Hi, I want us to offer our own automatic panel stacker. Our customers run sizing and edging lines for furniture panels, and at the end of each line two people still lift panels off by hand. We'd build 30 a year. Build cost should stay under €45,000 without the control cabinet.

Panels come off the line long side first, at about 1,015 mm above the floor. They measure 600 x 300 to 3,000 x 1,200 mm, are 10 to 40 mm thick, and never weigh more than 80 kg. Take 12 a minute over two shifts, in a dusty hall. The faces are finished, so a nudge to true up the stack is fine, but don't drag a panel all the way across. Stacks go to 1,600 mm and 4 t, edges within 3 mm. Each stands on a base board 19 mm thick and at least 1 m long, and leaves sideways onto a roller track 250 mm high. Most customers run one size for hours, so an operator can set the machine up for a new one.

There's 6.2 m along the feed and 5.8 m across for everything but the cabinet, and 3.6 m under the pipes. Keep it under 4 t empty. Supply is 400 V three-phase, 11 kW in all, and air at 6 bar. The line's fence covers the infeed; the rest of the guarding is ours, with openings to ISO 13857. We're a sheet-metal and welding shop: no moulds or press tools at this volume, and we can't machine a frame once it's welded.

**Design reasoning**

## What five seconds and four tonnes ask

Twelve panels a minute leave 5 s each. A full stack is 3.0 x 1.2 x 1.6 m of chipboard at 700 kg/m³, so 4,030 kg or 40 kN. I keep the stack's top at a constant 2,110 mm and lower the stack as it grows. Every panel then makes the same move, and the full stack ends above the 250 mm track.

## Over the top, not across

| Option | At the brief's limits | Verdict |
|---|---|---|
| Push panels across | drags a finished face over the whole stack | out |
| Gantry with a vertical mast | suction lips rise from 1,070 to 2,156, so the raised mast reaches 2,458 + 1,086 = 3,544 mm; 56 mm is left for its carriage. Two powered axes, on long rails we can't machine after welding | out |
| Robot | 80 kg panel plus a 120 kg head: 200 kg class, too much of €45,000 | out |
| Two arms swinging a suction head | one powered axis; top at 1,775 + 1,207 + 226 = 3,208 mm | chosen |

The arms turn on a tube at 1,775 mm. They pick 19.5° below level and place after 165°. A 40 mm panel then hangs 6 mm above the stack.

## Keeping the head level through half a turn

A parallel link loses control where it lines up with the arm, and a 180° swing always crosses that point. A motor on the head adds mass and a flexing cable. So each arm hides a 10B chain between two 24-tooth sprockets, one fixed to the column and one on the head's journal. Arm length is 76 chain pitches, 1,206.5 mm.

At 170°/s the panel, 322 mm below the pivot, sees 10.6 m/s²: 80 x 10.6 x 0.322 = 270 N m. The 120 kg head, centred about 100 mm below the pivot, adds some 130. Two chains on a 61 mm radius take 3.3 kN each; 10B breaks at 22 kN.

## Swing torque, and the twist of the tube

- Level load: 200 kg x 9.81 x 1.207 m, plus about 420 N m for the arms = 2,800 N m.
- An air cylinder in the near column pulls on a 140 mm crank: 0.6 N/mm² x 11,470 mm² x 0.138 m = 950 N m. That leaves 1,850 N m.
- With 0.7 s ramps, 320 kg m² x 4.24 rad/s² adds 1,360 N m.
- The 5.5 kW gearmotor and chains (90:1) give 3,000 N m rated, 4,500 peak. It holds the load without air.

The motor sits on the far side, so the 108 x 5 tube carries the near arm's torque. Half of 2,800 N m would twist it until the near arm hung 15 mm low. With the balancer on that side it is 5 mm.

The driven 70 mm stub shaft sees 16 x 4,500,000 / (π x 70³) = 67 MPa of reversing shear, with the chains' bending on top, so both stubs are 42CrMo4. The chain wheel runs between two bearings. Wheel and crank sit on keyless locks of 7,000 N m, since the torque reverses every cycle.

## Gripping every size

Seventeen bars carry 204 bellows cups of 40 mm. At 0.6 bar suction each pulls 0.06 x 1,257 = 75 N. A 300 mm panel still meets three cups per bar. Uncovered cups shut by their own flow valves. Each bar hangs on two stems in ball bushes and gives 25 mm, even where a narrow panel meets one end only.

## A table that feeds two ways

Round belts at 270 mm pitch bring the panel in at 1,014 mm; a 600 mm panel lies on two. Four air jacks then raise a roller bed by 20 mm between the belts, and it creeps the panel against an end stop. That trues the ends before the pick. Two photocells stop panels so that narrow ones also land with their weight on the stack.

## Lowering and squaring the stack

A scissor lift would have 161 mm under the rollers to fold into, so the platform hangs on four 20B chains. Stack plus some 400 kg of platform is 44 kN; the 2.2 kW drive gives 49.5 kN. The rear chains carry most, 12 kN each, and break at 95 kN. A 40 mm step at 37 mm/s takes 1.1 s.

Two air cylinders push a front bar with 800 N, and it presses the top panel against a back bar. The back bar is clamped by hand; a motor there would cost money for a few moves a day.

## Pieces for a shop that can't machine its frames

Holes go in before welding; only the swing joints' dowel holes are reamed at assembly. Errors of the welded frame are taken up by shims, slots, turnbuckles and self-aligning bearings.

| Pieces | Material | Process |
|---|---|---|
| Columns, shells, arms, table sides and beams, legs | S235 sheet, 2 to 6 mm | laser and fold; open sections, so bolts stay reachable |
| Posts, beams, manifold, squaring bars | S235 box section | saw, drill in jigs |
| Plates, yokes, combs | S235, 4 to 25 mm | laser; drill and tap in jigs where threaded |
| Swing flanges | S235 | turn from laser-cut rings |
| Stub shafts | 42CrMo4 | turn, preheat, weld to flange |
| Head bars and clamps, door frame | 6063-T6 | saw extruded profile, drill, anodise |
| Belt pulleys | 6061-T6 | turn |
| Lift shoes | phosphor bronze | saw, mill |
| Panes | acrylic | laser |

Gearmotors, chains, bearings, rollers, cups, cylinders, valves and the vacuum pump are bought.

## Hoses and cables

Two hoses run over the floor from the pump to valves on the columns, then loop to each arm, pass inside it, and loop to the head. The arms carry no electrics. The platform's lead hangs from a mast behind the cage. Cables end in a box on the far column, and three plugged trunk cables go on to the cabinet.

## Assembly and service

1. Stand the far side frame, fit both lift shafts, then add the near frame.
2. Bring the platform in from behind, shim its shoes, close the chains and rear columns.
3. Fit stubs and arms, lower the joined tube between them, then drive and balancer.
4. Add squaring, conveyor, head, guards and door.

Four plungers pin the empty platform to the cage 1,400 mm up for work under it.

## Check against the brief

- **Panel sizes:** met on room and reach, if short panels run in over the photocells, 816 mm to the near side of the middle. The smallest panel leaves some 190 cups to their flow valves, so the vacuum that remains is to be tested. A 3,000 mm panel drops between the squaring bars' ways with only 7 mm a side, the price of a narrow cage; whether the head sways less than that is to be tested. A 10 mm panel falls 36 mm, since the arms stop no lower for it, and has to be tried for marks.
- **80 kg:** met on torque, with 1,850 + 1,360 = 3,210 of 4,500 N m, and on suction: such a chipboard panel meets some 150 cups, so 11 kN against 0.8 kN of weight and about as much sideways.
- **12 a minute:** missed across stack changes; the cycle between them is to be tested. Two swings of 165/170 + 0.7 = 1.7 s leave 1.6 s. Each change of stack also stops the intake for over a minute, since the empty platform alone takes 1,840 / 37 = 50 s to rise. A stack of 40 mm panels thus takes over 40 x 5 + 60 = 260 s, about 9 a minute at most. Can the buyer's line accept that, or is there room beyond the 6.2 x 5.8 m for a second stacking place?
- **Two shifts, dusty hall:** not shown. 12 x 60 x 16 = 11,520 cycles a day, of two swings each, pass two million within a year, so the fatigue of stubs, welds and levelling chains has to be worked out. The stems' LM12 ball bushes must get seals.
- **No dragging:** met; squaring slides a panel about 125 mm at most.
- **Edges within 3 mm:** to be tested. The lift shoes' play along the tube, 1.5 mm a side, could use up all 3 mm, so they must be shimmed closer first.
- **1,600 mm and 4 t:** met; 1,841 mm of room above the base board, 44 of 49.5 kN.
- **Line at 1,015, track at 250:** met at 1,014 and 250; the table's legs adjust.
- **Space:** met, about 5.5 x 5.2 m and 3.21 m high.
- **Under 4 t:** estimated at 3.0 to 3.4 t, to be weighed.
- **Supply:** met at 400 V and 6 bar; 11 kW isn't shown. The motors are rated at 10.85 kW together, but at their shafts: at 90% efficiency they'd draw 12 kW, all fully loaded. The swing motor runs up to 87 Hz, too, and briefly gives more than its 5.5 kW, so the peak draw is to be measured, and the controls must keep it under 11 kW.
- **Guard openings:** the rear mesh meets ISO 13857, with over 200 mm to what moves. It is 2,500 high, over which the standard asks for 100 mm at most; over 1,550 it would ask for 1,100. A plate at each end narrows the 125 mm between mesh and rear beam to 18, for the leads. The cage's sides miss the standard: they are 2,300 high, which asks for 400 mm to the arms, and have 200 to 310. How to raise them past the door track, the leads and the beacon has to be worked out. The gaps round the door and the front must still be assessed, and any that fails closed.
- **€45,000:** not costed. One swing motor, chain levelling, the hand-set bar and cut-and-folded steel serve it.

Two dangers remain. There is no vacuum reservoir, so after a power cut the pump's non-return valve alone holds the panel, while leakage allows. A reservoir must go between that valve and the columns, sized by a leak test to hold 80 kg until the panel is set down. The lift has no safety catch; instead, the door unlocks only with the platform down. So that a stack stuck aloft can be freed safely, the platform needs catches that stop and hold a full stack if a chain or the drive fails. What they grip, and the shock of 44 kN caught as it falls, have to be worked out.

The model that follows has no reservoir, no catches and no raised sides yet. Its release waits for them, for the checks of fatigue and of the gaps, and for the buyer's answer on the rate.

design.py (build123d, millimetres) builds the pieces and their assembly, and ends with product, the parts list, where each made piece names the folder of its shop programs. Part 1 of 7:

FILE: design.py
"""Swing-arm vacuum panel stacker: transfer conveyor, two arms with a level suction head, and a lift table in a four-column cage.

x runs along the torsion tube, y from the conveyor to the stack. The near side is +x.

The belts bring a panel in until its front edge clears a photocell: the first for panels over 1100 wide, the second for all others,
so that they too come down with their weight on the stack. The roller bed rises and creeps it against the end stop.
The head takes it over the top and drops it between the two dark squaring bars; the front bar pushes it against the back bar, which is
clamped at its width. The lift steps down until the beams through both bars are clear. A stack stands on a base board, 19 thick
and at least 1000 long. When it is full the lift goes down and the door unlocks; with the door wide open, the stack rollers
alone run while a button is held, and the stack rolls out.
The fences round the conveyor belong to the line, and are left out like its cabinet and floor track.
"""

import math
from collections import namedtuple

from build123d import *


X, Y, Z = Vector(1, 0, 0), Vector(0, 1, 0), Vector(0, 0, 1)
SIDES = (1, -1)
CUT = Mode.SUBTRACT
CLEAR = {3: 3.2, 5: 5.5, 6: 6.6, 8: 9, 10: 11, 12: 13.5, 14: 15.5, 16: 17.5}  # clearance holes, ISO 273
COARSE = {6: 7}  # its coarse series, for long rows of screws
KEYS = {25: (8, 7, 4), 50: (14, 9, 5.5), 60: (18, 11, 7)}  # DIN 6885 by shaft: width, height, depth in the shaft
CHAINS = {"08B-1": (12.7, 8.5, 7.8, 11.8, 7.2), "10B-1": (15.875, 10.2, 9.7, 14.7, 9), "20B-1": (31.75, 19, 19.6, 26, 18)}  # ISO 606: pitch, roller, inner width, plate height, tooth width
CHAIN_PIN = 0.535  # a pin's diameter, in rollers
G_EIGHTH, G_QUARTER, G_THREE_QUARTERS = 9.73, 13.16, 26.44  # ISO 228 pipe threads
RIB, RIB_SQUEEZE = 1.5, 0.3  # the ribs of soft plugs
BEND = 1.25  # inside bend radius, in thicknesses

# Swing
TUBE_Z, TUBE_D, TUBE_WALL = 1775, 108, 5
FLANGE_D, FLANGE_T, FLANGE_RECESS, FLANGE_PCD = 220, 18, 6, 180
PILOT_D, PILOT_L, DOWEL_D, DOWEL_L = TUBE_D - 2 * TUBE_WALL, 5, 10, 35  # each flange joint is centred by a spigot, H7/g6, and clocked by two dowels
ARM = 76 * CHAINS["10B-1"][0]  # swing axis to head pivot: whole pitches of the levelling chain
PICK, DIP, SWING = 19.5, 2, 180  # the arms meet a 40 mm panel this far below level, dip further for one of 10 mm, and swing over the top
SWING_END, PLACE = SWING - DIP, 165  # at PLACE a 40 mm panel hangs 6 above the stack; the arms go further only while the lift is low
PIVOT_Y, PIVOT_Z = -ARM * math.cos(math.radians(PICK)), TUBE_Z - ARM * math.sin(math.radians(PICK))
ARM_X, ARM_W, ARM_T, ARM_LIP, ARM_COVER_T, ARM_END_T = 1530, 77, 5, 30, 3, 4
ARM_TAIL, ARM_NOSE, ARM_ROOT, ARM_TIP = 140, 92, 305, 180  # overhang and depth at each end
ARM_SCREWS, ARM_HOSE, ARM_HOSE_X, ARM_HOSE_D = (350, 690, 1030, 1275), (400, 980), 31, 38  # distances from the swing axis
LEVEL_X, LEVEL_TEETH, SUN_PCD, TURNBUCKLE = 1588, 24, 92, 127  # levelling chain inside each arm
SUN_FLANGE_D, SUN_FLANGE_T, SUN_D, SUN_SEAT, SUN_BORE = 215, 18, 104, 80, 74
STUB_D, STUB_FILLET, STUB_ENDS, HUB_X, HUB_L = 70, 7, (1780, 1910), 1708, 70  # stub shafts, near and far, and where the crank sits
STUB_SEAT_D, STUB_SEAT_L, STUB_WELD, STUB_WELD_ROOT = 90, 28, 12, 2  # the seat of a stub's flange, and depth and root of the groove for its weld
CARTRIDGE_PILOT, CARTRIDGE_PILOT_L, OUTER_PLATE_H, OUTER_BOLT_Z = 150, 14, 230, 80  # spigot of a UCFC214; a third one stands outside the swing wheel
SWING_CHAIN_X, SWING_TEETH, PINION_TEETH, SWING_MOTOR_Z = 1753, 36, 12, 990
SWING_ROWS = (-22.5, 22.5)  # two chains of 74 links side by side; either holds the arms alone
CRANK, CRANK_W, CRANK_T, EYE_D, EYE_W = 140, 200, 25, 30, 30  # air balancer in the near column, 960 N m at 6 bar
CRANK_SEAT_D, CRANK_HUB_D, CRANK_NOSE, CRANK_NOSE_W = 152, 160, 250, 60
BUFFER_Y, BUFFER_D, BUFFER_H, BUFFER_GAP, SHELF_T = 222, 50, 40, 2, 20  # the crank's nose meets a buffer half a degree past each end of the swing
BALANCER_X, BALANCER_Z, BALANCER_BAR_X, BALANCER_BAR_T = 1752, 875, 1700, 25
KEEPER_D, KEEPER_T = 64, 5

# Head, measured from its pivot
JOURNAL_D, JOURNAL_END, JOURNAL_BOLTS = 40, 1596, [(y, z) for y in (-38, 38) for z in (-66, 66)]
SPINE_X, HEAD_PLATE_T, MANIFOLD_Z, CHORD_Z = 1400, 15, 108, -87
MANIFOLD_W, MANIFOLD_H = 50, 40
BAR_W, BAR_H, BAR_WALL, BAR_Y, BAR_PLAY = 40, 100, 3, 545, 0.2
SLEEVE_W, SLEEVE_H, SLEEVE_L, CLAMP_L = 52, 116, 80, 48
CROSS_X, CROSS_BOLTS = SPINE_X - BAR_W / 2, (-75, 75)
STATIONS = [-1105, *range(-915, 1102, 144), 1160]  # where the seventeen cup bars are clamped
PORTS, ELBOW_X, SOCKET_H = range(-1200, 1201, 150), 1300, 14
STEM_D, STEM_Y, STEM_THREAD, SPRING_L, SPRING_D, CUP_TRAVEL = 12, 580, 10, 67, 18, 25
STEM_L = SLEEVE_H + SPRING_L
BALL_BUSH_D, BALL_BUSH_L = 21, 30  # LM12, one at each end of a clamp
CUP_BAR, CUP_BAR_WALL, CUP_BAR_BACK, CUP_BAR_L, FEED_Y = 25, 5, 10, 1200, 300
CUP_BAR_Z = -1.5 * SLEEVE_H - SPRING_L  # its top
CUPS, CUP_D, CUP_H = range(-550, 551, 100), 40, 36

# Cage
COLUMN_X, COLUMN_W, COLUMN_Y, COLUMN_T, COLUMN_LIP, CAGE_H = 1630, 200, 275, 6, 80, 2300
COLUMN_OUT = COLUMN_X + COLUMN_W
FOOT_T, CAP_T = 15, 4
COVER_Y, COVER_T, COVER_SCREW_Y, COVER_SCREW_Z = 235, 2, 215, (150, 740, 1300, 1600, 1950, 2135)
FENCE_HOLE_X, FENCE_HOLE_Z = 85, {-1: (1210, 2230), 1: (1830, 1870, 2180)}  # by flank of a column; the line's fences are screwed on here
COVER_Z, DRIVE_PLATE_Z, DRIVE_PLATE_T, TAKE_UP = (40, 2280), (SWING_MOTOR_Z - 215, SWING_MOTOR_Z + 215), 15, 8  # every motor on slots moves so far each way
DRIVE_BOLT_Y, DRIVE_BOLT_Z, NUT_BAR_T = 225, [SWING_MOTOR_Z + z for z in (-180, -130, 130, 180)], 20
DRIVE_PLATE_BOLTS = [(s * DRIVE_BOLT_Y, z) for s in SIDES for z in DRIVE_BOLT_Z]
LIMIT_REACH, LIMIT_GAP, SENSOR_GAP = 200, 4, 2  # the swing's switches see the arm's edge so far from the axis; every limit switch stands so far off its target
GRIP_VALVE_Z, REGULATOR, RECEIVER, VALVE_PAIR = 600, (100, 400), (-105, 400), [(0, s * 22.5) for s in SIDES]
COLUMN_CABLE, COLUMN_EARTH = (150, 1260), (-60, 100)
BEACON = COLUMN_W / 2, COLUMN_Y - 75
POST_X, POST_W, POST_D, POST_WALL, POST_TOP, POST_Y = 1710, 100, 150, 6, 2100, 350
POST_MID, POST_OUT, BEAM_WALL = POST_X + POST_W / 2, POST_X + POST_W, 5
REAR_POST_W, REAR_POST_Y, REAR_POST_WALL = 80, (1750, 1930), 5  # the post inside each rear column
REAR_POST_MID, CAGE_REAR = POST_X + REAR_POST_W / 2, REAR_POST_Y[1]
REAR_COLUMN_X, REAR_COLUMN_Z, SHELL_T, UPRIGHT_T, UPRIGHT_Y = 1590, (FOOT_T + 3, 2145), 2, 3, 1783  # a white shell and a dark upright close it round its lift chain
SHELL_OUT = POST_X + REAR_POST_W + SHELL_T
SHELL_SCREW_X, SHELL_SCREW_Z = 18, (200, 750, 1400, 2000)  # from the middle of the post's back: the shell's outward, the upright's inward
BEAM_COVER_X, BEAM_COVER_Z = 1617, 2150  # over the lift's idlers
BEAM_END_T, REAR_BEAM_D, REAR_BEAM_H, REAR_BEAM_BOLTS = 15, 100, 150, (2190, 2260)
REAR_BEAM_Y = CAGE_REAR + BEAM_END_T
PANEL_Y, PANEL_Z, PANEL_T, PANEL_TOP, PANEL_SCREW_X, PANEL_SCREW_Z = -255, (165, 1045), 3, 150, 1595, (265, 605, 945)
MESH_Y, MESH_LOW, MESH_TOP, MESH_TUBE = 2170, 40, 2500, 30  # three framed panels; for reach over this height ISO 13857 wants 100 at most to what moves
MESH_STILES, MESH_TAB_T, MESH_TAB_L, MESH_TAB_Z, SMALL_FOOT_T = (1685, 785), 5, 75, (55, 2065), 8
MESH_PLATE_Z, MESH_PLATE_T, MESH_PLATE_GAP = 2120, 4, 18  # beside the rear beam; the leads behind it pass through the gap
MAST_X, MAST_Y, MAST_W, MAST_TOP = -1385, 2110, 50, 1880  # the lead to the platform hangs from it
REAR_MESH, SIDE_MESH = (40, 3), (25, 2)  # pitch and wire; ISO 13857 wants 200 and 120 from them to what moves

# Lift
LIFT, LIFT_X, LIFT_Y, LIFT_TEETH, IDLER_Z = 1840, 1642, (375, 1850), 12, 2210
PAD_T, PILLOW_H, PILLOW_BASE, PILLOW_BOLTS, PILLOW_X, FOOT_X = 40, 57.2, 21, 159, (1555, -1555, -2015), (1455, 1900)
PAD_ANCHORS = [(FOOT_X[0] + 35, s * 70) for s in SIDES]  # they take the chain's upward pull on the pillow block
LIFT_Z, LIFT_SHAFT_D, LIFT_SHAFT_X = FOOT_T + PAD_T + PILLOW_H, 50, (-2050, 1752)
LIFT_STUB_X, LIFT_TUBE_X = 1450, 1510
POST_SLEEVE_D, POST_BUSH_D, POST_BUSH_L = 70, 55, 40  # a bush in each post: every sprocket sits between two bearings, and the shaft's welds carry torque only
LIFT_DRIVE_X, LIFT_DRIVE_TEETH, LIFT_MOTOR_X, LIFT_MOTOR_Z = (-1931, -1882), 15, -1980, 333  # two chains of 62 links
LIFT_MOTOR_Y = sum(LIFT_Y) / 2
LIFT_BRACKET_T, LIFT_BRACKET_Y, LIFT_TAKE_UP = 15, 190, 50  # the motor rises to tighten both chains, and its bracket shifts along y to even them
HOOD_T, HOOD_X, HOOD_Y, HOOD_Z, HOOD_SCREW_Y, HOOD_SCREW_Z = 2, -1842, (155, 840), (FOOT_T + 3, 550), 173, (100, 440)  # over both drive chains; y from the motor
YOKE_X, YOKE_T, SHOE_Z, SHOE_W, GUIDE_W, GUIDE_T, GUIDE_OFFSET, STOP_H = 1670, 15, (170, 300), 70, 30, 15, 25, 30
SHOE_T, SHIM_T, SHOE_PLAY = 20, 2, (1.5, 1)  # play a side in x and y, for welded frames; the shims are chosen to suit, from 0 to 4
GUIDE_Y = [y + GUIDE_OFFSET for y in LIFT_Y]
SHOE_SCREWS = [(y, z) for y in (-25, 25) for z in (195, 275)]
ANCHOR_Z, ANCHOR_T, ANCHOR_STEM, BUCKLE_Z = (180, 290), 25, 60, 2130  # both ends of a chain are pinned to its anchor; its turnbuckle hangs in the other run
SERVICE_Y, SERVICE_Z, SERVICE_LIFT, SERVICE_D = -25, 230, 1400, 24  # four plungers pin the empty platform to the cage for work under it
EAR_Z, YOKE_TOP = LIFT_Z + 36, 215
LINK_X, LINK_T, LINK_Z, CORNER_ARM_Y = 1550, 20, (180, 270), 1756  # the platform's rear corners reach into the columns from their inner side
LIFT_SWITCH_Y, LIFT_SWITCH_Z, POST_CABLE = POST_Y - 30, EAR_Z + 7, (-50, 600)
DECK_Y, DECK_Z, DECK_BEAM_W, DECK_TIES = (540, 1700), (30, 150), 80, (-600, 600)
RAIL_X, RAIL_Z, RAIL_T = 1480, (100, 230), 10
STACK_ROLLER_D, TRACK_H, STACK_DRIVE_X, STACK_CHAIN_Y, SMALL_TEETH = 89, 250, -1410, DECK_Y[1] - 21, 16
STACK_Z = TRACK_H - STACK_ROLLER_D / 2
STACK_ROLLERS = [STACK_DRIVE_X + CHAINS["08B-1"][0] * (10 + 18 * k) for k in range(13)]
DOORWAY_X, DOORWAY_Y, DOORWAY_T = 1745, (510, 1710), 8  # an idle roller bridges the gap to the floor track

# Squaring
SQUARE_BAR, SQUARE_BAR_WALL, SQUARE_Z, PUSHER_Y, BACK_BAR_Y = 50, 2, 2120, 345, 1725  # y: the faces that meet the panel
PUSHER_BACK, NARROWEST = PUSHER_Y - SQUARE_BAR, 250
STACK_TOP, EYE_X, EYE_HOLE = 2110, 1110, 18  # the lift keeps the stack's top at two light beams, which pass through both squaring bars to reflectors
EYE_POST, EYE_POST_Z = 25, (2020, 2200)
WAY_X, WAY_T, WAY_H, WAY_Y = 1515, 16, 40, (70, 1925)  # both bars slide on a way at each end
WAY_IN, WAY_OUT = WAY_X - WAY_T / 2, WAY_X + WAY_T / 2
WAY_SCREWS, WAY_SEAT_L, WAY_SEAT_SCREWS = (85, 115), 50, (1887, 1913)
SLIDER_W, SLIDER_L, SLIDER_WALL, SLIDER_LEVER, THREAD_PAD_T = 25, 120, 4, 30, 10
STAND_X, STAND_Y, STAND_W, STAND_D, STAND_T, STAND_TOP, STAND_TIE = 1215, 194, 160, 130, 3, 2075, (220, 1685)  # two white stands behind the tube carry the cylinders
STAND_LIP = 50  # their outer flange
VALVE_PLATE_X, VALVE_PLATE_Y, VALVE_PLATE_Z, VALVE_PLATE_T = 1160, 110, (1915, 2030), 8
PLATE_PAD_X, PLATE_PAD_Z, PLATE_SCREWS, PUSH_VALVE = 1235, 1977, [(u, v) for u in range(-57, 58, 38) for v in (-27, 27)], (1265, 1875)
PUSH_POST_W, PUSH_POST_D, PUSH_POST_WALL, PUSH_POST_TOP, NOSE_W, NOSE_T = 40, 60, 3, 2230, 40, 10
PUSH_X, PUSH_Y, PUSH_Z, PUSH, PUSH_FLANGE_D, PUSH_PCD = WAY_IN - PUSH_POST_W - NOSE_W / 2, -100, 2165, 160, 130, 100
PUSH_ROD, PUSH_COUPLER, PUSH_BAR_D = 30, 70, 30  # inside the nose, a floating joint takes the rod's thrust to the push bar
BLOCK_W, BLOCK_Z, BLOCK_SCREWS, KNOB_STUD = 80, (2085, 2192), (-22, 22), 16  # each end of the front bar is set on its push bar, and clamped by a knob
PUSH_SHOE_T, PUSH_SHOE_L, PUSH_SHOE_H, PUSH_SHOE_PLAY = 34, 110, 70, 0.3
PUSH_SHOE_SCREWS = [(y, z) for y in (-18, 18) for z in (-27.5, 27.5)]

# Conveyor
TABLE_X, TABLE_Y, TABLE_Z, TABLE_T, TABLE_LIP, TABLE_BEAM_TOP, TABLE_BEAM_D = 1545, (-2600, -490), (620, 1000), 4, 45, 815, 50
VENTS = [(-2486 + 69 * k, z) for z, count in ((808, 3), (712, 4)) for k in range(count)]
SIDE_HOLES, BEAM_HOLES = [(-2405, 740), (-2405, 887), (-1800, 642), (-1480, 677), (-1480, 723)], [(x, z) for x in (940, 1295) for z in (642, 792)] + [(1410, 676), (1484, 642)]  # for the line's covers
ARM_HOLES = [(-2683, z) for z in (912, 984)]
LEG_X, LEG_W, LEG_D, LEG_T, LEG_END, LEG_PLATE_T, LEG_BOLTS = 920, 260, 100, 5, 142, 8, (188, 295)
LEG_TOP, TIE, TIE_WALL = TABLE_Z[0] - LEG_PLATE_T, 90, 4
CROSS_BEAM_Y, CROSS_BEAM_Z, CROSS_BEAM_W = (-2265, -730), (640, 740), 50
SHAFT_D, SHAFT_Z, TIP_Y, DRIVE_Y, TAIL_Y = 25, 945, -3230, -2220, -730
LANES, GROOVE_X, CORD_D, PULLEY_PITCH_D, PULLEY_W, PULLEY_HUB = range(800, -1361, -270), 9, 8, 130, 36, 16
BELT_ARM_X, CHEEK_T, PLATE_T = (945, 380, -700, -1470), 15, 10  # their far faces; the belts' pull wants a bearing at every fourth lane
CHEEK_X = 1055, *BELT_ARM_X[1:]
BAYS = [(far + CHEEK_T, near) for near, far in zip(BELT_ARM_X, BELT_ARM_X[1:])]
GRID_Y, GRID_SHIFT, GRID_Z, SUPPORT_H, FRONT_SUPPORT_Y, REAR_SUPPORT_Y = (-2950, -2480), 45, (906, 946), 50, (-3130, -2320), (-2090, -830)
SUPPORT_W, STRIP_T, STRIP_LEG, STRIP_LEG_T = (30, 20), 10, 10, 2  # front and rear; the belts slide on a wear strip that clips over each support
BRIDGE_Y, BRIDGE_X, BRIDGE_H, BRIDGE_BOLT_X, SEAT_SCREW_Z = -1357, 1495, 120, 1470, (841, 884)
BED_VALVE_Y, BED_VALVE_Z = -1485, 702
BELT_MOTOR, BELT_CHAIN_X = (1070, -2420, 790), 1025
ROLLERS, ROLLER_D, ROLLER_Y, PASS_H, AXLE_D = [1272.5 - 135 * k for k in range(21)], 50, (-2142, -571), 1030, 14
ROLLER_Z, COMB_T, COMB_Z, FINGER_W = PASS_H - ROLLER_D / 2, 8, (770, 868), 40
BED_LIFT, BED_BARS, BED_BAR_W, BED_BAR_H = 20, (-LEG_X, 0, LEG_X), 60, 50
JACK_Y, JACK_H, JACK_BOLTS, JACK_COUPLER, JACK_PORT = (-1650, -820), 70, [(-28, -28), (28, 28)], 60, 8  # the jacks stand evenly about the loaded bed's centre of mass, and take their air under the piston
BED_POST_Y, BED_POST_D, BED_POST_TOP, BED_BUSH_BOLTS = -1200, 25, 790, [(0, s * 37.5) for s in SIDES]  # two posts take the bed's side loads
FLAT_X, FLAT_Y, FLAT_W, FLAT_T, FLAT_PULLEY_D, FLAT_PIN_D, FLAT_BUSH_D = (1380, -1440), -615, 40, 3, 80, 25, 28  # tangential belt under the rollers
FLAT_Z = PASS_H - ROLLER_D - FLAT_T - FLAT_PULLEY_D / 2
SNUB_D, SNUB_L, SNUB_RISE = 40, 70, 4  # snub rollers lift it between each pair of rollers, and so press it on
SNUBS, SNUB_Z = [(ROLLERS[k] + ROLLERS[k + 1]) / 2 for k in (*range(0, 20, 2), 19)], FLAT_Z + (FLAT_PULLEY_D - SNUB_D) / 2 + SNUB_RISE
ARRIVAL_X, ARRIVAL_Y, ARRIVAL_Z, SENSOR_TAB_T = LANES[0] - GROOVE_X + 25, (-1750, -1650), 970, 8
STOP_BAR_H, BACK_STOP_Y, BACK_STOP_Z, BACK_STOP_X, BACK_STOP_POSTS, TABLE_EARTH_Z = 50, -525, 1037, (-1490, 1340), (-700, 700), 870
END_STOP_X, END_STOP_W, END_STOP_Y, END_ROD_Y, END_ROD_Z, STOP_LUG = 1355, 25, (-2200, -570), (-1900, -720), 1056, 40  # from the face that meets the panel
STOP_LUG_X, STOP_BRACKET_T, STOP_BOLTS = END_STOP_X + END_STOP_W, 10, [(1519, s * 17) for s in SIDES]

# Door and guard
PROFILE, DOOR_W, DOOR_H, DOOR_RAILS, PANE_T, PANE_GROOVE = 30, 1505, 2030, (15, 1005, 2015), 4, 9
DOOR_X, DOOR_Y, DOOR_Z, DOOR_RANGE, TROLLEYS = 1865, -640, 40, (-385, 880), (425, 1400)
TRACK_Z, TRACK_LUGS, GUARD_Z, GUARD_BOLTS = DOOR_Z + DOOR_H + 5, (800, 1250, 1650), 220, (400, 1500)
HEADER_Y, HEADER_X, HEADER_Z, HEADER_T, HEADER_TOP = (340, 1850), 1920, 2110, 2, CAGE_H + COVER_T
BEAM_MIDDLE = (COLUMN_Y + REAR_BEAM_Y) / 2
HEADER_SCREWS = [BEAM_MIDDLE + 675 * k for k in (-1, 0, 1)]
GUARD_STILES, DIVIDER_Y, DIVIDER_W, DIVIDER_T = (POST_Y, POST_Y + DOOR_W - PROFILE), 1575, 40, 10
DOOR_GUIDE_Y, DOOR_SWITCH_Z, DOOR_SWITCH_SCREWS = 420, 1945, [(0, s * 25) for s in SIDES]
LOCK_X, LOCK_W, LOCK_H, LOCK_D, LOCK_NOSE, SWITCH_PAD_T = 1655, 60, 90, 30, 22, 6  # a switch on the face of each rear column
FLAG_X, FLAG_W, FLAG_H, FLAG_LEAD = -1630, 30, 60, 5  # the high switch senses this flag beside its screws, so far before the platform meets its stops
STRIKER_T, STRIKER_SCREWS, OPEN_SWITCH_D, HANDLE_Z, HANDLE_SCREWS = 10, (-30, 30), 20, 1200, (-60, 60)
STATION_X, STATION_Z, STATION_SCREWS, TABLE_STATION = 1740, 1200, [(0, s * 62) for s in SIDES], (-1900, 860)  # stop buttons beside the door and on the conveyor

# Pump and electrics
PUMP, PUMP_AXIS_Z, RISER, FILLER, FILTER_Z, TEE_Z = (2360, -790, 0), 225, (30, 230), (325, 155), 628, 810
BOX_Z, BOX_W, BOX_H, BOX_D, BOX_SCREWS = 450, 450, 260, 120, [(u, v) for u in (-180, 180) for v in (-100, 100)]
LID_SCREWS = [(a * (BOX_W / 2 - 9), b * (BOX_H / 2 - 9)) for a in SIDES for b in SIDES]
GLANDS = [(u, v) for first, count, depths in ((-160, 3, (25, 60)), (60, 4, (25, 60, 95))) for v in depths for u in range(first, first + 40 * count, 40)]  # six under the module, twelve under the block
BOARD_AT, BOARD_W, BOARD_H, BOARD_T, BOARD_Z, BOARD_HOLES = (-100, 15), 200, 100, 1.6, 14, [(u, v) for u in (-95, 0, 95) for v in (-45, 45)]
POLE, POLE_ROW, COIL_POLES, SENSOR_POLES, SENSOR_PITCH, PLC_POLES, SUPPLY_POLES = 3.5, 35, -89, -32, 10.5, (-78, -6), 60  # the field module's terminals: pitch, rows and first poles
BLOCK_U, BLOCK_V, CABLE_HOLE, COIL_AT = (45, 195), (-20, 50), 20, (-1270, -1500, 0)
DECK_EARTH, BED_EARTH = (-1330, 190), (1200, 845)
BOX_BOSSES = [(BOARD_AT[0] + u, BOARD_AT[1] + v) for u, v in BOARD_HOLES] + [(u - 7 * s, sum(BLOCK_V) / 2) for u, s in zip(BLOCK_U, SIDES)]

# Gearmotors: half the gearbox, its depth, output flange (diameter, length), bolts (half spacing, thread), shaft (diameter, length), motor (diameter, length)
GEARMOTORS = {
    "Swing": (150, 260, (260, 20), (90, 16), (60, 140), (260, 400)),
    "Lift": (150, 260, (260, 20), (90, 16), (60, 140), (195, 305)),
    "Stack": (60, 100, (90, 140), (26, 8), (25, 50), (140, 215)),
    "Roller": (55, 100, (96, 35), (28, 8), (25, 75), (156, 237)),
    "Belt": (70, 120, (140, 20), (35, 8), (25, 52), (156, 237)),
}
# Bearing units: length, width, bolt spacing, bolt hole, flange, housing, height in all, bore, inner ring
UNITS = {"UCFC214": (215, 215, 177, 19, 18, 40, 61.4, 70, 86.4), "UCFL208": (175, 100, 144, 16, 15, 36, 51.2, 40, 51.8), "UCFL205": (130, 68, 99, 16, 14, 27, 35.8, 25, 33.7)}
# Keyless locking assemblies, self-centring: bore, outside, length, screws (count, head, height)
LOCKS = {"Hub": (STUB_D, 110, 62, (8, 16, 10)), "Tip": (JOURNAL_D, 65, 32, (6, 10, 6))}
# Sprockets: chain, teeth, bore, hub diameter, length over teeth and hub, and how much of the hub lies behind the teeth
SPROCKETS = {
    "Tip sprocket": ("10B-1", LEVEL_TEETH, LOCKS["Tip"][1], 90, LOCKS["Tip"][2], 0),
    "Swing wheel": ("20B-1", SWING_TEETH, LOCKS["Hub"][1], 170, HUB_L, 3.5),
    "Swing pinion": ("20B-1", PINION_TEETH, GEARMOTORS["Swing"][4][0], 90, 80, 0),
    "Lift pinion": ("20B-1", PINION_TEETH, GEARMOTORS["Lift"][4][0], 90, 45, 0),
    "Lift drive sprocket": ("20B-1", LIFT_DRIVE_TEETH, LIFT_SHAFT_D, 95, 140, 36.5),
    "Lift sprocket": ("20B-1", LIFT_TEETH, LIFT_SHAFT_D, 88, 70, 16),
    "Idler": ("20B-1", LIFT_TEETH, LIFT_SHAFT_D, 88, 45, 0),
    "Light sprocket": ("08B-1", SMALL_TEETH, SHAFT_D, 46, 26, 0),
}


# Sketches and features


def outline(*corners):
    """A polygon. A corner (u, v, r) is rounded."""
    area = sum(a[0] * b[1] - a[1] * b[0] for a, b in zip(corners, corners[1:] + corners[:1]))
    with BuildSketch() as sketch:
        Polygon(*[c[:2] for c in (corners if area > 0 else corners[::-1])], align=None)
        for u, v, r in (c for c in corners if len(c) > 2):
            fillet(sketch.vertices().sort_by_distance((u, v, 0))[0], r)
    return sketch.sketch


def oblong(u0, u1, v0, v1, r=0):
    return outline(*[(u, v, r) if r else (u, v) for u, v in ((u0, v0), (u1, v0), (u1, v1), (u0, v1))])


def box_section(w, h, wall):
    with BuildSketch() as sketch:
        RectangleRounded(w, h, 1.5 * wall)
        RectangleRounded(w - 2 * wall, h - 2 * wall, 0.5 * wall, mode=CUT)
    return sketch.sketch


def folded(t, *points, bend=BEND):
    """The section of a sheet with square bends, all to the left; the points lie on its outside."""
    ways = [(Vector(b) - Vector(a)).normalized() for a, b in zip(points, points[1:])]
    lefts = [Vector(-w.Y, w.X) * t for w in ways]
    inside = [Vector(p) + sum(lefts[max(k - 1, 0):k + 1], Vector()) for k, p in enumerate(points)]
    bent = range(1, len(points) - 1)
    return outline(*[(*p, (bend + 1) * t) if k in bent else p for k, p in enumerate(points)], *[(p.X, p.Y, bend * t) if k in bent else (p.X, p.Y) for k, p in enumerate(inside)][::-1])


def slot(u, v, length, width, angle=0):
    with BuildSketch() as sketch:
        with Locations((u, v)):
            SlotOverall(length, width, rotation=angle)
    return sketch.sketch


def prism(axis, a, b, sketch, mode=Mode.ADD):
    """Extrudes a sketch from a to b along an axis. The sketch's u and v are the two other axes, in alphabetical order."""
    plane = {"x": Plane.YZ.offset(min(a, b)), "y": Plane.XZ.offset(-max(a, b)), "z": Plane.XY.offset(min(a, b))}[axis]
    extrude(plane * sketch, abs(b - a), dir=plane.z_dir, mode=mode)


def block(x0, x1, y0, y1, z0, z1, mode=Mode.ADD):
    prism("z", z0, z1, oblong(x0, x1, y0, y1), mode)


def rounds(axis, a, b, d, spots=((0, 0),), mode=Mode.ADD):
    with BuildSketch(mode=Mode.PRIVATE) as circles:
        with Locations(*spots):
            Circle(d / 2)
    prism(axis, a, b, circles.sketch, mode)


def holes(axis, a, b, d, spots=((0, 0),)):
    rounds(axis, a, b, d, spots, CUT)


def wall_bolts(axis, clamped, open_side, d, spots):
    """Cap screws clamp one wall of a hollow section, and go in through holes in the other."""
    holes(axis, 0, clamped, CLEAR[d], spots)
    holes(axis, 0, open_side, 1.5 * d + 3, spots)


def hexagon(a, b, flats, mode=Mode.ADD):
    with BuildSketch(mode=Mode.PRIVATE) as sketch:
        RegularPolygon(flats / 2, 6, major_radius=False)
    prism("z", a, b, sketch.sketch, mode)


def spun(*points, mode=Mode.ADD):
    """Revolves a half section, given as (diameter, z), about z. A corner (diameter, z, r) is rounded."""
    revolve(Plane.XZ * outline(*[(d / 2, *more) for d, *more in points]), Axis.Z, mode=mode)


def turned(outside, bore):
    """Revolves a turned piece: its outside and its bore, both from z = 0 upward."""
    spun(*outside, *(bore[::-1] or [(0, outside[-1][1]), (0, outside[0][1])]))


def bright_bar(d, length):
    """A length of drawn bar, h9, with a lead-in at each end."""
    turned([(d - 2, 0), (d, 1), (d, length - 1), (d - 2, length)], [])


def keyseat(d, z0, z1):
    width, _, depth = KEYS[d]
    prism("y", d / 2 - depth, d / 2, slot(0, (z0 + z1) / 2, z1 - z0, width, 90), CUT)


def keyway(d):
    """In a hub, D10: left, right, from the axis, to the floor."""
    width, height, depth = KEYS[d]
    return -width / 2 - 0.03, width / 2 + 0.03, 0, d / 2 + height - depth + 0.3


def keyed_bore(d, z0, z1):
    holes("z", z0, z1, d)
    prism("z", z0, z1, oblong(*keyway(d)), CUT)


def circle_of(count, d, start=0):
    return [(d / 2 * math.cos(a), d / 2 * math.sin(a)) for a in (math.radians(start + 360 * k / count) for k in range(count))]


def square_of(half, u=0, v=0):
    return [(u + a * half, v + b * half) for a in SIDES for b in SIDES]


def pitch_radius(chain, teeth):
    return CHAINS[chain][0] / 2 / math.sin(math.pi / teeth)


def rows(kind):
    return SWING_ROWS if kind.startswith("Swing") else (0,)


def hub_span(kind):
    """Along a sprocket's axis: where its hub begins, where its teeth end, and where the hub ends."""
    chain, *_, length, behind = SPROCKETS[kind]
    teeth = max(rows(kind)) + CHAINS[chain][4] / 2
    return -teeth - behind, teeth, length - teeth - behind


def arm_half_depth(reach):
    return (ARM_ROOT + (ARM_TIP - ARM_ROOT) * (reach + ARM_TAIL) / (ARM_TAIL + ARM + ARM_NOSE)) / 2


def flat_bar(x0, x1, y0, y1, z0, z1):
    with BuildPart() as bar:
        block(x0, x1, y0, y1, z0, z1)
    return bar.part


def box_tube(axis, a, b, w, h, wall):
    with BuildPart() as tube:
        prism(axis, a, b, box_section(w, h, wall))
    return tube.part


LIFT_R = pitch_radius("20B-1", LIFT_TEETH)
CRANK_WAY = Vector(0, math.cos(math.radians(PICK)), math.sin(math.radians(PICK)))  # opposite the arms
CRANK_PIN = Vector(BALANCER_X, 0, TUBE_Z) + CRANK_WAY * CRANK
BALANCER_FOOT = Vector(BALANCER_X, 0, BALANCER_Z)
FLANGE_BOLTS, FLANGE_DOWELS = circle_of(6, FLANGE_PCD, 30), circle_of(2, FLANGE_PCD)
LIMIT_SPOTS = [(round(p.X), round(TUBE_Z + p.Y)) for p in (Vector(LIMIT_REACH, s * (3 - arm_half_depth(LIMIT_REACH))).rotate(Axis.Z, turn - PICK) for s, turn in ((1, 0), (-1, SWING_END)))]  # at each end of the swing
HUB_BOLTS, SUN_SCREWS = circle_of(4, UNITS["UCFC214"][2], 45), circle_of(6, SUN_PCD)
OUTER_PLATE_Z, OUTER_PLATE_BOLTS = [TUBE_Z - s * OUTER_PLATE_H / 2 for s in SIDES], [(a * DRIVE_BOLT_Y, TUBE_Z + b * OUTER_BOLT_Z) for a in SIDES for b in SIDES]
TIP_BOLTS, SHAFT_BOLTS = ([s * UNITS[unit][2] / 2 for s in SIDES] for unit in ("UCFL208", "UCFL205"))


# Cage


def make_column():
    """A folded channel, open to the outside, that houses a swing bearing and the drive or the balancer."""
    lip = COLUMN_Y - COLUMN_LIP
    with BuildPart() as column:
        prism("z", FOOT_T, CAGE_H - CAP_T, folded(COLUMN_T, (COLUMN_W, lip), (COLUMN_W, COLUMN_Y), (0, COLUMN_Y), (0, -COLUMN_Y), (COLUMN_W, -COLUMN_Y), (COLUMN_W, -lip)))
        holes("x", 0, COLUMN_T, CARTRIDGE_PILOT + 0.3, [(0, TUBE_Z)])
        holes("x", 0, COLUMN_T, CLEAR[16], [(y, TUBE_Z + z) for y, z in HUB_BOLTS])
        holes("x", 0, COLUMN_T, 12, LIMIT_SPOTS)
        holes("x", 0, COLUMN_T, CLEAR[8], [(y, z + v) for y, z in ((0, GRIP_VALVE_Z), REGULATOR, RECEIVER) for _, v in VALVE_PAIR])
        holes("x", 0, COLUMN_T, 18, [REGULATOR])  # air to the balancer
        holes("x", 0, COLUMN_T, 6, [COLUMN_EARTH])
        holes("x", COLUMN_W - COLUMN_T, COLUMN_W, 6, [(s * COVER_SCREW_Y, z) for s in SIDES for z in COVER_SCREW_Z])
        holes("x", COLUMN_W - COLUMN_T, COLUMN_W, CLEAR[16], DRIVE_PLATE_BOLTS + OUTER_PLATE_BOLTS)
        for s, heights in FENCE_HOLE_Z.items():
            holes("y", s * (COLUMN_Y - COLUMN_T), s * COLUMN_Y, CLEAR[8], [(FENCE_HOLE_X, z) for z in heights])
    return column.part


def nut_bar(span, heights):
    with BuildPart() as bar:
        block(0, NUT_BAR_T, -20, 20, *span)
        holes("x", 0, NUT_BAR_T, 16, [(0, z) for z in heights])
    return bar.part


def make_nut_bar():
    """Takes the drive plate's bolts, behind a lip of the far column."""
    return nut_bar(DRIVE_PLATE_Z, DRIVE_BOLT_Z)


def make_short_nut_bar():
    """Takes the bearing plate's bolts."""
    return nut_bar([TUBE_Z - s * (OUTER_BOLT_Z + 20) for s in SIDES], [TUBE_Z + s * OUTER_BOLT_Z for s in SIDES])


def make_column_cap():
    with BuildPart() as cap:
        prism("z", 0, CAP_T, oblong(0, COLUMN_W, -COLUMN_Y, COLUMN_Y, (BEND + 1) * COLUMN_T))
        holes("z", 0, CAP_T, 22.5, [BEACON])  # for a beacon
    return cap.part


def cover(z0, z1):
    prism("x", 0, COVER_T, oblong(-COVER_Y, COVER_Y, z0, z1, 5))
    holes("x", 0, COVER_T, COARSE[6], [(s * COVER_SCREW_Y, z) for s in SIDES for z in COVER_SCREW_Z if z0 < z < z1])


def make_column_cover():
    with BuildPart() as sheet:
        cover(*COVER_Z)
    return sheet.part


def make_upper_cover():
    with BuildPart() as sheet:
        cover(DRIVE_PLATE_Z[1] + TAKE_UP, OUTER_PLATE_Z[0] - 2)
        holes("x", 0, COVER_T, CABLE_HOLE, [COLUMN_CABLE])
    return sheet.part


def make_top_cover():
    with BuildPart() as sheet:
        cover(OUTER_PLATE_Z[1] + 2, COVER_Z[1])
    return sheet.part


def make_lower_cover():
    with BuildPart() as sheet:
        cover(COVER_Z[0], DRIVE_PLATE_Z[0] - TAKE_UP)
        holes("x", 0, COVER_T, CLEAR[5], [(y, BOX_Z + z) for y, z in BOX_SCREWS])
    return sheet.part


def make_column_foot():
    inner, outer, rear = *FOOT_X, LIFT_Y[0] + 115
    with BuildPart() as foot:
        prism("z", 0, FOOT_T, outline((COLUMN_X - 12, -COLUMN_Y - 12, 8), (COLUMN_OUT + 12, -COLUMN_Y - 12, 8), (COLUMN_OUT + 12, 255), (outer, 255, 8), (outer, rear, 8), (inner, rear, 8), (inner, 255, 8), (COLUMN_X - 12, 255)))
        holes("z", 0, FOOT_T, 18, [(COLUMN_X + COLUMN_W / 2, y) for y in (-150, 150, rear - 30)] + [(x, LIFT_Y[0] + y) for x, y in PAD_ANCHORS])  # M16 floor anchors
    return foot.part


def make_post_foot():
    with BuildPart() as foot:
        prism("z", 0, FOOT_T, oblong(*FOOT_X, LIFT_Y[1] - 115, LIFT_Y[1] + 115, 8))
        holes("z", 0, FOOT_T, 18, [(FOOT_X[1] - 50, LIFT_Y[1] + 85)] + [(x, LIFT_Y[1] + y) for x, y in PAD_ANCHORS])  # M16 floor anchors
    return foot.part


def make_bearing_foot():
    """Carries a lift shaft's outer bearing."""
    with BuildPart() as foot:
        prism("z", 0, FOOT_T, oblong(PILLOW_X[2] - 45, -FOOT_X[1], -155, 155, 8))
        holes("z", 0, FOOT_T, 18, [(PILLOW_X[2], s * 128) for s in SIDES])  # M16 floor anchors
    return foot.part


def make_post():
    w, d = POST_W / 2, POST_D / 2
    with BuildPart() as post:
        prism("z", FOOT_T, POST_TOP, box_section(POST_W, POST_D, POST_WALL))
        holes("x", -w, w, POST_SLEEVE_D + 0.3, [(LIFT_Y[0] - POST_Y, LIFT_Z)])
        holes("x", -w, w, 18, [(LIFT_Y[0] + SERVICE_Y - POST_Y, SERVICE_Z + SERVICE_LIFT)])
        holes("x", w - POST_WALL, w, 12, [(LIFT_SWITCH_Y - POST_Y, LIFT_SWITCH_Z)])
        holes("x", -w, POST_WALL - w, CABLE_HOLE, [POST_CABLE])
        holes("x", -w, POST_WALL - w, 6, [(0, GUARD_Z + z) for z in GUARD_BOLTS])
        holes("y", d - POST_WALL, d, 5, [(u, DOOR_SWITCH_Z + v) for u, v in DOOR_SWITCH_SCREWS])
    return post.part


MESH_RAILS = MESH_LOW + MESH_TUBE / 2, MESH_TOP - MESH_TUBE / 2
STATION_HOLES = [(STATION_X + u, STATION_Z + v) for u, v in STATION_SCREWS]


def make_rear_post():
    w, d = REAR_POST_W / 2, (CAGE_REAR - REAR_POST_Y[0]) / 2
    with BuildPart() as post:
        prism("z", FOOT_T, POST_TOP, box_section(2 * w, 2 * d, REAR_POST_WALL))
        holes("x", -w, w, POST_SLEEVE_D + 0.3, [(LIFT_Y[1] - CAGE_REAR + d, LIFT_Z)])
        holes("y", d - REAR_POST_WALL, d, 6, [(s * SHELL_SCREW_X, z) for s in SIDES for z in (*SHELL_SCREW_Z, *MESH_TAB_Z)])
        holes("y", d - REAR_POST_WALL, d, 5, [(x - REAR_POST_MID, z) for x, z in STATION_HOLES])
    return post.part


def post_sleeve_profile(length):
    """The bush stops on a shoulder."""
    free = LIFT_SHAFT_D + 2
    outside = [(POST_SLEEVE_D - 4, 0), (POST_SLEEVE_D, 2), (POST_SLEEVE_D, length - 2), (POST_SLEEVE_D - 4, length)]
    return outside, [(POST_BUSH_D + 2, 0), (POST_BUSH_D, 1), (POST_BUSH_D, POST_BUSH_L), (free, POST_BUSH_L), (free, length - 1), (free + 2, length)]


def post_sleeve(length):
    with BuildPart() as sleeve:
        turned(*post_sleeve_profile(length))
    return sleeve.part


def make_post_sleeve():
    return post_sleeve(POST_W)


def make_rear_sleeve():
    return post_sleeve(REAR_POST_W)


def column_shell(s):
    """Face and flank of the rear column on the side s. It slides on over the post, and its lip is screwed to the post's back."""
    face, back = REAR_POST_Y
    corners = [(REAR_COLUMN_X, face - SHELL_T), (SHELL_OUT, face - SHELL_T), (SHELL_OUT, back + SHELL_T), (REAR_POST_MID + 4, back + SHELL_T)]
    prism("z", REAR_COLUMN_Z[0], POST_TOP - 2, folded(SHELL_T, *[(s * x, y) for x, y in corners][::s]))
    holes("y", back, back + SHELL_T, COARSE[6], [(s * (REAR_POST_MID + SHELL_SCREW_X), z) for z in SHELL_SCREW_Z])


def make_near_shell():
    with BuildPart() as sheet:
        column_shell(1)
    return sheet.part


def make_far_shell():
    with BuildPart() as sheet:
        column_shell(-1)
        holes("x", -SHELL_OUT, SHELL_T - SHELL_OUT, POST_SLEEVE_D + 10, [(LIFT_Y[1], LIFT_Z)])
    return sheet.part


def upright(s):
    """Inner side and back of the rear column on the side s. It carries the end of a way; the platform's corner passes between its edge and the shell."""
    (low, top), inner, back = REAR_COLUMN_Z, REAR_COLUMN_X, CAGE_REAR + UPRIGHT_T
    corners = [(REAR_POST_MID, back), (inner, back), (inner, UPRIGHT_Y)]
    prism("z", low, top, folded(UPRIGHT_T, *[(s * x, y) for x, y in corners][::s]))
    block(s * (POST_X - 5), s * REAR_POST_MID, CAGE_REAR, back, POST_TOP - 2, top, CUT)
    block(s * inner, s * (inner + UPRIGHT_T), UPRIGHT_Y, LIFT_Y[1] + 40, low, LIFT_Z + 40, CUT)  # round the lift shaft
    holes("x", s * inner, s * (inner + UPRIGHT_T), 18, [(LIFT_Y[1] + SERVICE_Y, SERVICE_Z + SERVICE_LIFT)])
    holes("y", CAGE_REAR, back, COARSE[6], [(s * (REAR_POST_MID - SHELL_SCREW_X), z) for z in (*SHELL_SCREW_Z, *MESH_TAB_Z)])


def make_near_upright():
    with BuildPart() as sheet:
        upright(1)
        holes("y", CAGE_REAR, CAGE_REAR + UPRIGHT_T, CLEAR[5], STATION_HOLES)
    return sheet.part


def make_far_upright():
    with BuildPart() as sheet:
        upright(-1)
    return sheet.part


def make_switch_pad():
    with BuildPart() as pad:
        block(-LOCK_W / 2, LOCK_W / 2, -LOCK_H / 2, LOCK_H / 2, -SWITCH_PAD_T, 0)
        holes("z", -SWITCH_PAD_T, 0, 5, DOOR_SWITCH_SCREWS)
    return pad.part


def make_guard_pad():
    """Packs the far guard's rear stile out from its column."""
    with BuildPart() as pad:
        rounds("z", 0, POST_OUT - SHELL_OUT, 25)
        holes("z", 0, POST_OUT - SHELL_OUT, 6)
    return pad.part


def make_side_beam():
    h, middle = CAGE_H - POST_TOP, (POST_TOP + CAGE_H) / 2
    with BuildPart() as beam:
        prism("y", COLUMN_Y, CAGE_REAR, box_section(POST_W, h, BEAM_WALL))
        holes("x", -POST_W / 2, POST_W / 2, LIFT_SHAFT_D + 0.2, [(y, IDLER_Z - middle) for y in LIFT_Y])
        holes("z", h / 2 - BEAM_WALL, h / 2, 6, [(0, y) for y in HEADER_SCREWS])
        holes("x", POST_W / 2 - BEAM_WALL, POST_W / 2, 6, [(y, COVER_SCREW_Z[-1] - middle) for y in TRACK_LUGS])
    return beam.part


def make_beam_cover():
    half, top = BEAM_MIDDLE - COLUMN_Y - 2, CAGE_H + COVER_T
    with BuildPart() as sheet:
        prism("y", -half, half, folded(COVER_T, (POST_MID + 20, top), (BEAM_COVER_X, top), (BEAM_COVER_X, BEAM_COVER_Z)))
        holes("z", CAGE_H, top, COARSE[6], [(POST_MID, y - BEAM_MIDDLE) for y in HEADER_SCREWS])
    return sheet.part


def make_beam_end():
    with BuildPart() as plate:
        prism("y", 0, BEAM_END_T, oblong(-POST_W / 2, POST_W / 2, POST_TOP, CAGE_H, 1.5 * BEAM_WALL))
        holes("y", 0, BEAM_END_T, 12, [(0, z) for z in REAR_BEAM_BOLTS])
    return plate.part


def make_rear_beam():
    middle = CAGE_H - REAR_BEAM_H / 2
    spots = [(s * POST_MID, z - middle) for s in SIDES for z in REAR_BEAM_BOLTS]
    with BuildPart() as beam:
        prism("x", -POST_OUT, POST_OUT, box_section(REAR_BEAM_D, REAR_BEAM_H, 4))
        wall_bolts("y", -REAR_BEAM_D / 2, REAR_BEAM_D / 2, 12, spots)
    return beam.part


def make_front_panel():
    with BuildPart() as panel:
        prism("x", 1 - COLUMN_X, COLUMN_X - 1, folded(PANEL_T, (PANEL_TOP, PANEL_Z[1]), (0, PANEL_Z[1]), (0, PANEL_Z[0]), (50, PANEL_Z[0])))
        holes("y", 0, PANEL_T, CLEAR[10], [(s * PANEL_SCREW_X, z) for s in SIDES for z in PANEL_SCREW_Z])
    return panel.part


def make_panel_lug():
    reach = COLUMN_X - PANEL_SCREW_X
    with BuildPart() as lug:
        block(-reach, reach, 0, 10, PANEL_SCREW_Z[0] - 40, PANEL_SCREW_Z[-1] + 40)
        holes("y", 0, 10, 10, [(0, z) for z in PANEL_SCREW_Z])
    return lug.part


def mesh_bar(axis, a, b):
    return box_tube(axis, a, b, MESH_TUBE, MESH_TUBE, 2)


MESH_BAYS = MESH_STILES[0] - MESH_STILES[1] - MESH_TUBE, 2 * MESH_STILES[1] - MESH_TUBE


def make_mesh_rail():
    return mesh_bar("x", -MESH_BAYS[0] / 2, MESH_BAYS[0] / 2)


def make_long_mesh_rail():
    return mesh_bar("x", -MESH_BAYS[1] / 2, MESH_BAYS[1] / 2)


def make_mesh_stile():
    return mesh_bar("z", MESH_LOW, MESH_TOP)


def make_tall_mesh_stile():
    return mesh_bar("z", SMALL_FOOT_T, MESH_TOP)


def make_mesh_plate():
    """Shuts the gap between the rear guard and the end of the rear beam."""
    return flat_bar(-MESH_PLATE_T / 2, MESH_PLATE_T / 2, REAR_BEAM_Y + REAR_BEAM_D + MESH_PLATE_GAP, MESH_Y, MESH_PLATE_Z, MESH_TOP)


MESH_TAB_Y = CAGE_REAR + UPRIGHT_T + MESH_TAB_T


def make_mesh_spacer():
    """Holds the rear guard off a column, and carries the mesh that shuts the gap."""
    return mesh_bar("y", MESH_TAB_Y, MESH_Y)


def make_mesh_tab():
    start = MESH_STILES[0] - MESH_TUBE / 2
    with BuildPart() as tab:
        block(start, start + MESH_TAB_L, -MESH_TAB_T / 2, MESH_TAB_T / 2, -MESH_TUBE / 2, MESH_TUBE / 2)
        holes("y", -MESH_TAB_T / 2, MESH_TAB_T / 2, COARSE[6], [(REAR_POST_MID - SHELL_SCREW_X, 0)])
    return tab.part


def make_small_foot():
    """Under the rear guard and the mast."""
    with BuildPart() as foot:
        prism("z", 0, SMALL_FOOT_T, oblong(-40, 40, -70, 70, 8))
        holes("z", 0, SMALL_FOOT_T, CLEAR[10], [(0, s * 50) for s in SIDES])  # M10 floor anchors
    return foot.part


def make_mast():
    return box_tube("z", SMALL_FOOT_T, MAST_TOP, MAST_W, MAST_W, 2)


# Swing


def flange_profile(bore, seat, spigot=0):
    """From its joint face, or from the end of its spigot, to the recess in its back."""
    face, back, pilot = spigot, spigot + FLANGE_T, PILOT_D - 0.04
    nose = [(pilot - 2, 0), (pilot, 1), (pilot, face)] if spigot else []
    outside = [*nose, (FLANGE_D - 2, face), (FLANGE_D, face + 1), (FLANGE_D, back - 1), (FLANGE_D - 2, back)]
    return outside, [(bore + 2, 0), (bore, 1), (bore, back - FLANGE_RECESS), (seat, back - FLANGE_RECESS), (seat, back - 1), (seat + 2, back)]


def tube_flange_profile(spigot=0):
    return flange_profile(PILOT_D - 12 if spigot else PILOT_D, TUBE_D + 0.3, spigot)

def stub_flange_profile():
    """Its back is bevelled at 45 degrees for the weld that carries the swing's reversing torque."""
    outside, bore = flange_profile(STUB_SEAT_D, STUB_SEAT_D)
    land, root = FLANGE_T - STUB_WELD, STUB_SEAT_D + 2 * STUB_WELD_ROOT
    return outside, [*bore[:2], (STUB_SEAT_D, land), (root, land), (root + 2 * STUB_WELD, FLANGE_T)]


def flange(profile, bolt_hole, spigot=0):
    """Its dowel holes are reamed through the bolted joint, with its mates."""
    with BuildPart() as ring:
        turned(*profile)
        holes("z", spigot, spigot + FLANGE_T, bolt_hole, FLANGE_BOLTS)
        holes("z", spigot, spigot + FLANGE_T, DOWEL_D, FLANGE_DOWELS)
    return ring.part


def make_tube_flange():
    return flange(tube_flange_profile(), CLEAR[12])


def make_spigot_flange():
    return flange(tube_flange_profile(PILOT_L), CLEAR[12], PILOT_L)


def make_stub_flange():
    return flange(stub_flange_profile(), 12)


def make_half_tube():
    with BuildPart() as tube:
        rounds("z", FLANGE_T - FLANGE_RECESS, ARM_X - FLANGE_T + FLANGE_RECESS, TUBE_D)
        holes("z", 0, ARM_X, TUBE_D - 2 * TUBE_WALL)
    return tube.part


def shaft_profile(d, length, start=0):
    """A plain shaft, h7, with a lead-in at each end."""
    d -= 0.02
    return [(d - 2, start), (d, start + 1), (d, length - 1), (d - 2, length)], []


STUB_X = ARM_X - PILOT_L


def stub_profile(end):
    """The spigot reaches through the arm's web into the tube's flange; the stub's own flange stops against it, and is welded on."""
    pilot, seat, d, face, length = PILOT_D - 0.04, STUB_SEAT_D - 0.04, STUB_D - 0.02, PILOT_L + ARM_T, end - STUB_X
    back = face + STUB_SEAT_L
    return [(pilot - 2, 0), (pilot, 1), (pilot, face), (seat, face), (seat, back - 1), (seat - 2, back), (d, back, STUB_FILLET), (d, length - 1), (d - 2, length)], []


def stub(end):
    with BuildPart() as shaft:
        turned(*stub_profile(end))
    return shaft.part


def make_balancer_stub():
    return stub(STUB_ENDS[0])


def make_stub_shaft():
    """It carries the swing wheel between two bearings, so the chains don't bend the tube."""
    return stub(STUB_ENDS[1])


def arm_outline(inset=0, past=0):
    root, tip = -ARM_TAIL - past, ARM + ARM_NOSE + past
    inset *= math.hypot(1, arm_half_depth(0) - arm_half_depth(1))
    return outline(*[(-reach, s * (arm_half_depth(reach) - inset)) for reach, s in ((root, 1), (tip, 1), (tip, -1), (root, -1))])


ARM_COVER_SCREWS = [(-reach, s * (arm_half_depth(reach) - 20)) for reach in ARM_SCREWS for s in SIDES]


def hose_holes(under):
    return [Location(Plane((ARM_HOSE_X, -reach, under * arm_half_depth(reach)), z_dir=(0, arm_half_depth(1) - arm_half_depth(0), under))) for reach in ARM_HOSE]


def arm_channel(under):
    """A tapered channel with return lips. The vacuum hose runs inside it, through two holes in the flange on the side `under`."""
    with BuildPart(mode=Mode.PRIVATE) as room:
        prism("x", ARM_T, ARM_W - ARM_T, arm_outline(ARM_T, 10))
        fillet(room.edges().sort_by(SortBy.LENGTH)[-4:], BEND * ARM_T)
    with BuildPart() as arm:
        prism("x", 0, ARM_W, arm_outline(0, 5))
        fillet(arm.edges().sort_by(SortBy.LENGTH)[-4:], (BEND + 1) * ARM_T)
        add(room.part, mode=CUT)
        prism("x", ARM_W - ARM_T, ARM_W, arm_outline(ARM_LIP, 10), CUT)
        block(0, ARM_W, -ARM - ARM_NOSE, ARM_TAIL, -ARM_ROOT, ARM_ROOT, Mode.INTERSECT)
        holes("x", 0, ARM_T, PILOT_D + 0.2)
        holes("x", 0, ARM_T, DOWEL_D, FLANGE_DOWELS)
        holes("x", 0, ARM_T, CLEAR[12], FLANGE_BOLTS)
        holes("x", 0, ARM_T, CLEAR[14], [(y - ARM, 0) for y in TIP_BOLTS])
        holes("x", 0, ARM_T, JOURNAL_D + 15, [(-ARM, 0)])
        holes("x", ARM_W - ARM_T, ARM_W, 5, ARM_COVER_SCREWS)
        with Locations(*hose_holes(under)):
            Cylinder(ARM_HOSE_D / 2, 2 * ARM_T + 0.2, mode=CUT)
    return arm.part


def make_near_arm():
    return arm_channel(-1)


def make_far_arm():
    return arm_channel(1)


def arm_end(depth):
    with BuildPart() as plate:
        prism("y", 0, ARM_END_T, oblong(0, ARM_W, -depth / 2, depth / 2, (BEND + 1) * ARM_T))
    return plate.part


def make_arm_tip_plate():
    return arm_end(ARM_TIP)


def make_arm_root_plate():
    return arm_end(ARM_ROOT)


def make_arm_cover():
    with BuildPart() as sheet:
        prism("x", 0, ARM_COVER_T, arm_outline(3))
        prism("x", 0, ARM_COVER_T, slot(ARM_TAIL, 0, 2 * ARM_TAIL + SUN_D + 6, SUN_D + 6), CUT)  # it slides over the fixed hub
        holes("x", 0, ARM_COVER_T, CLEAR[5], ARM_COVER_SCREWS)
    return sheet.part


SUN_LENGTH = COLUMN_X - LEVEL_X - CHAINS["10B-1"][4] / 2
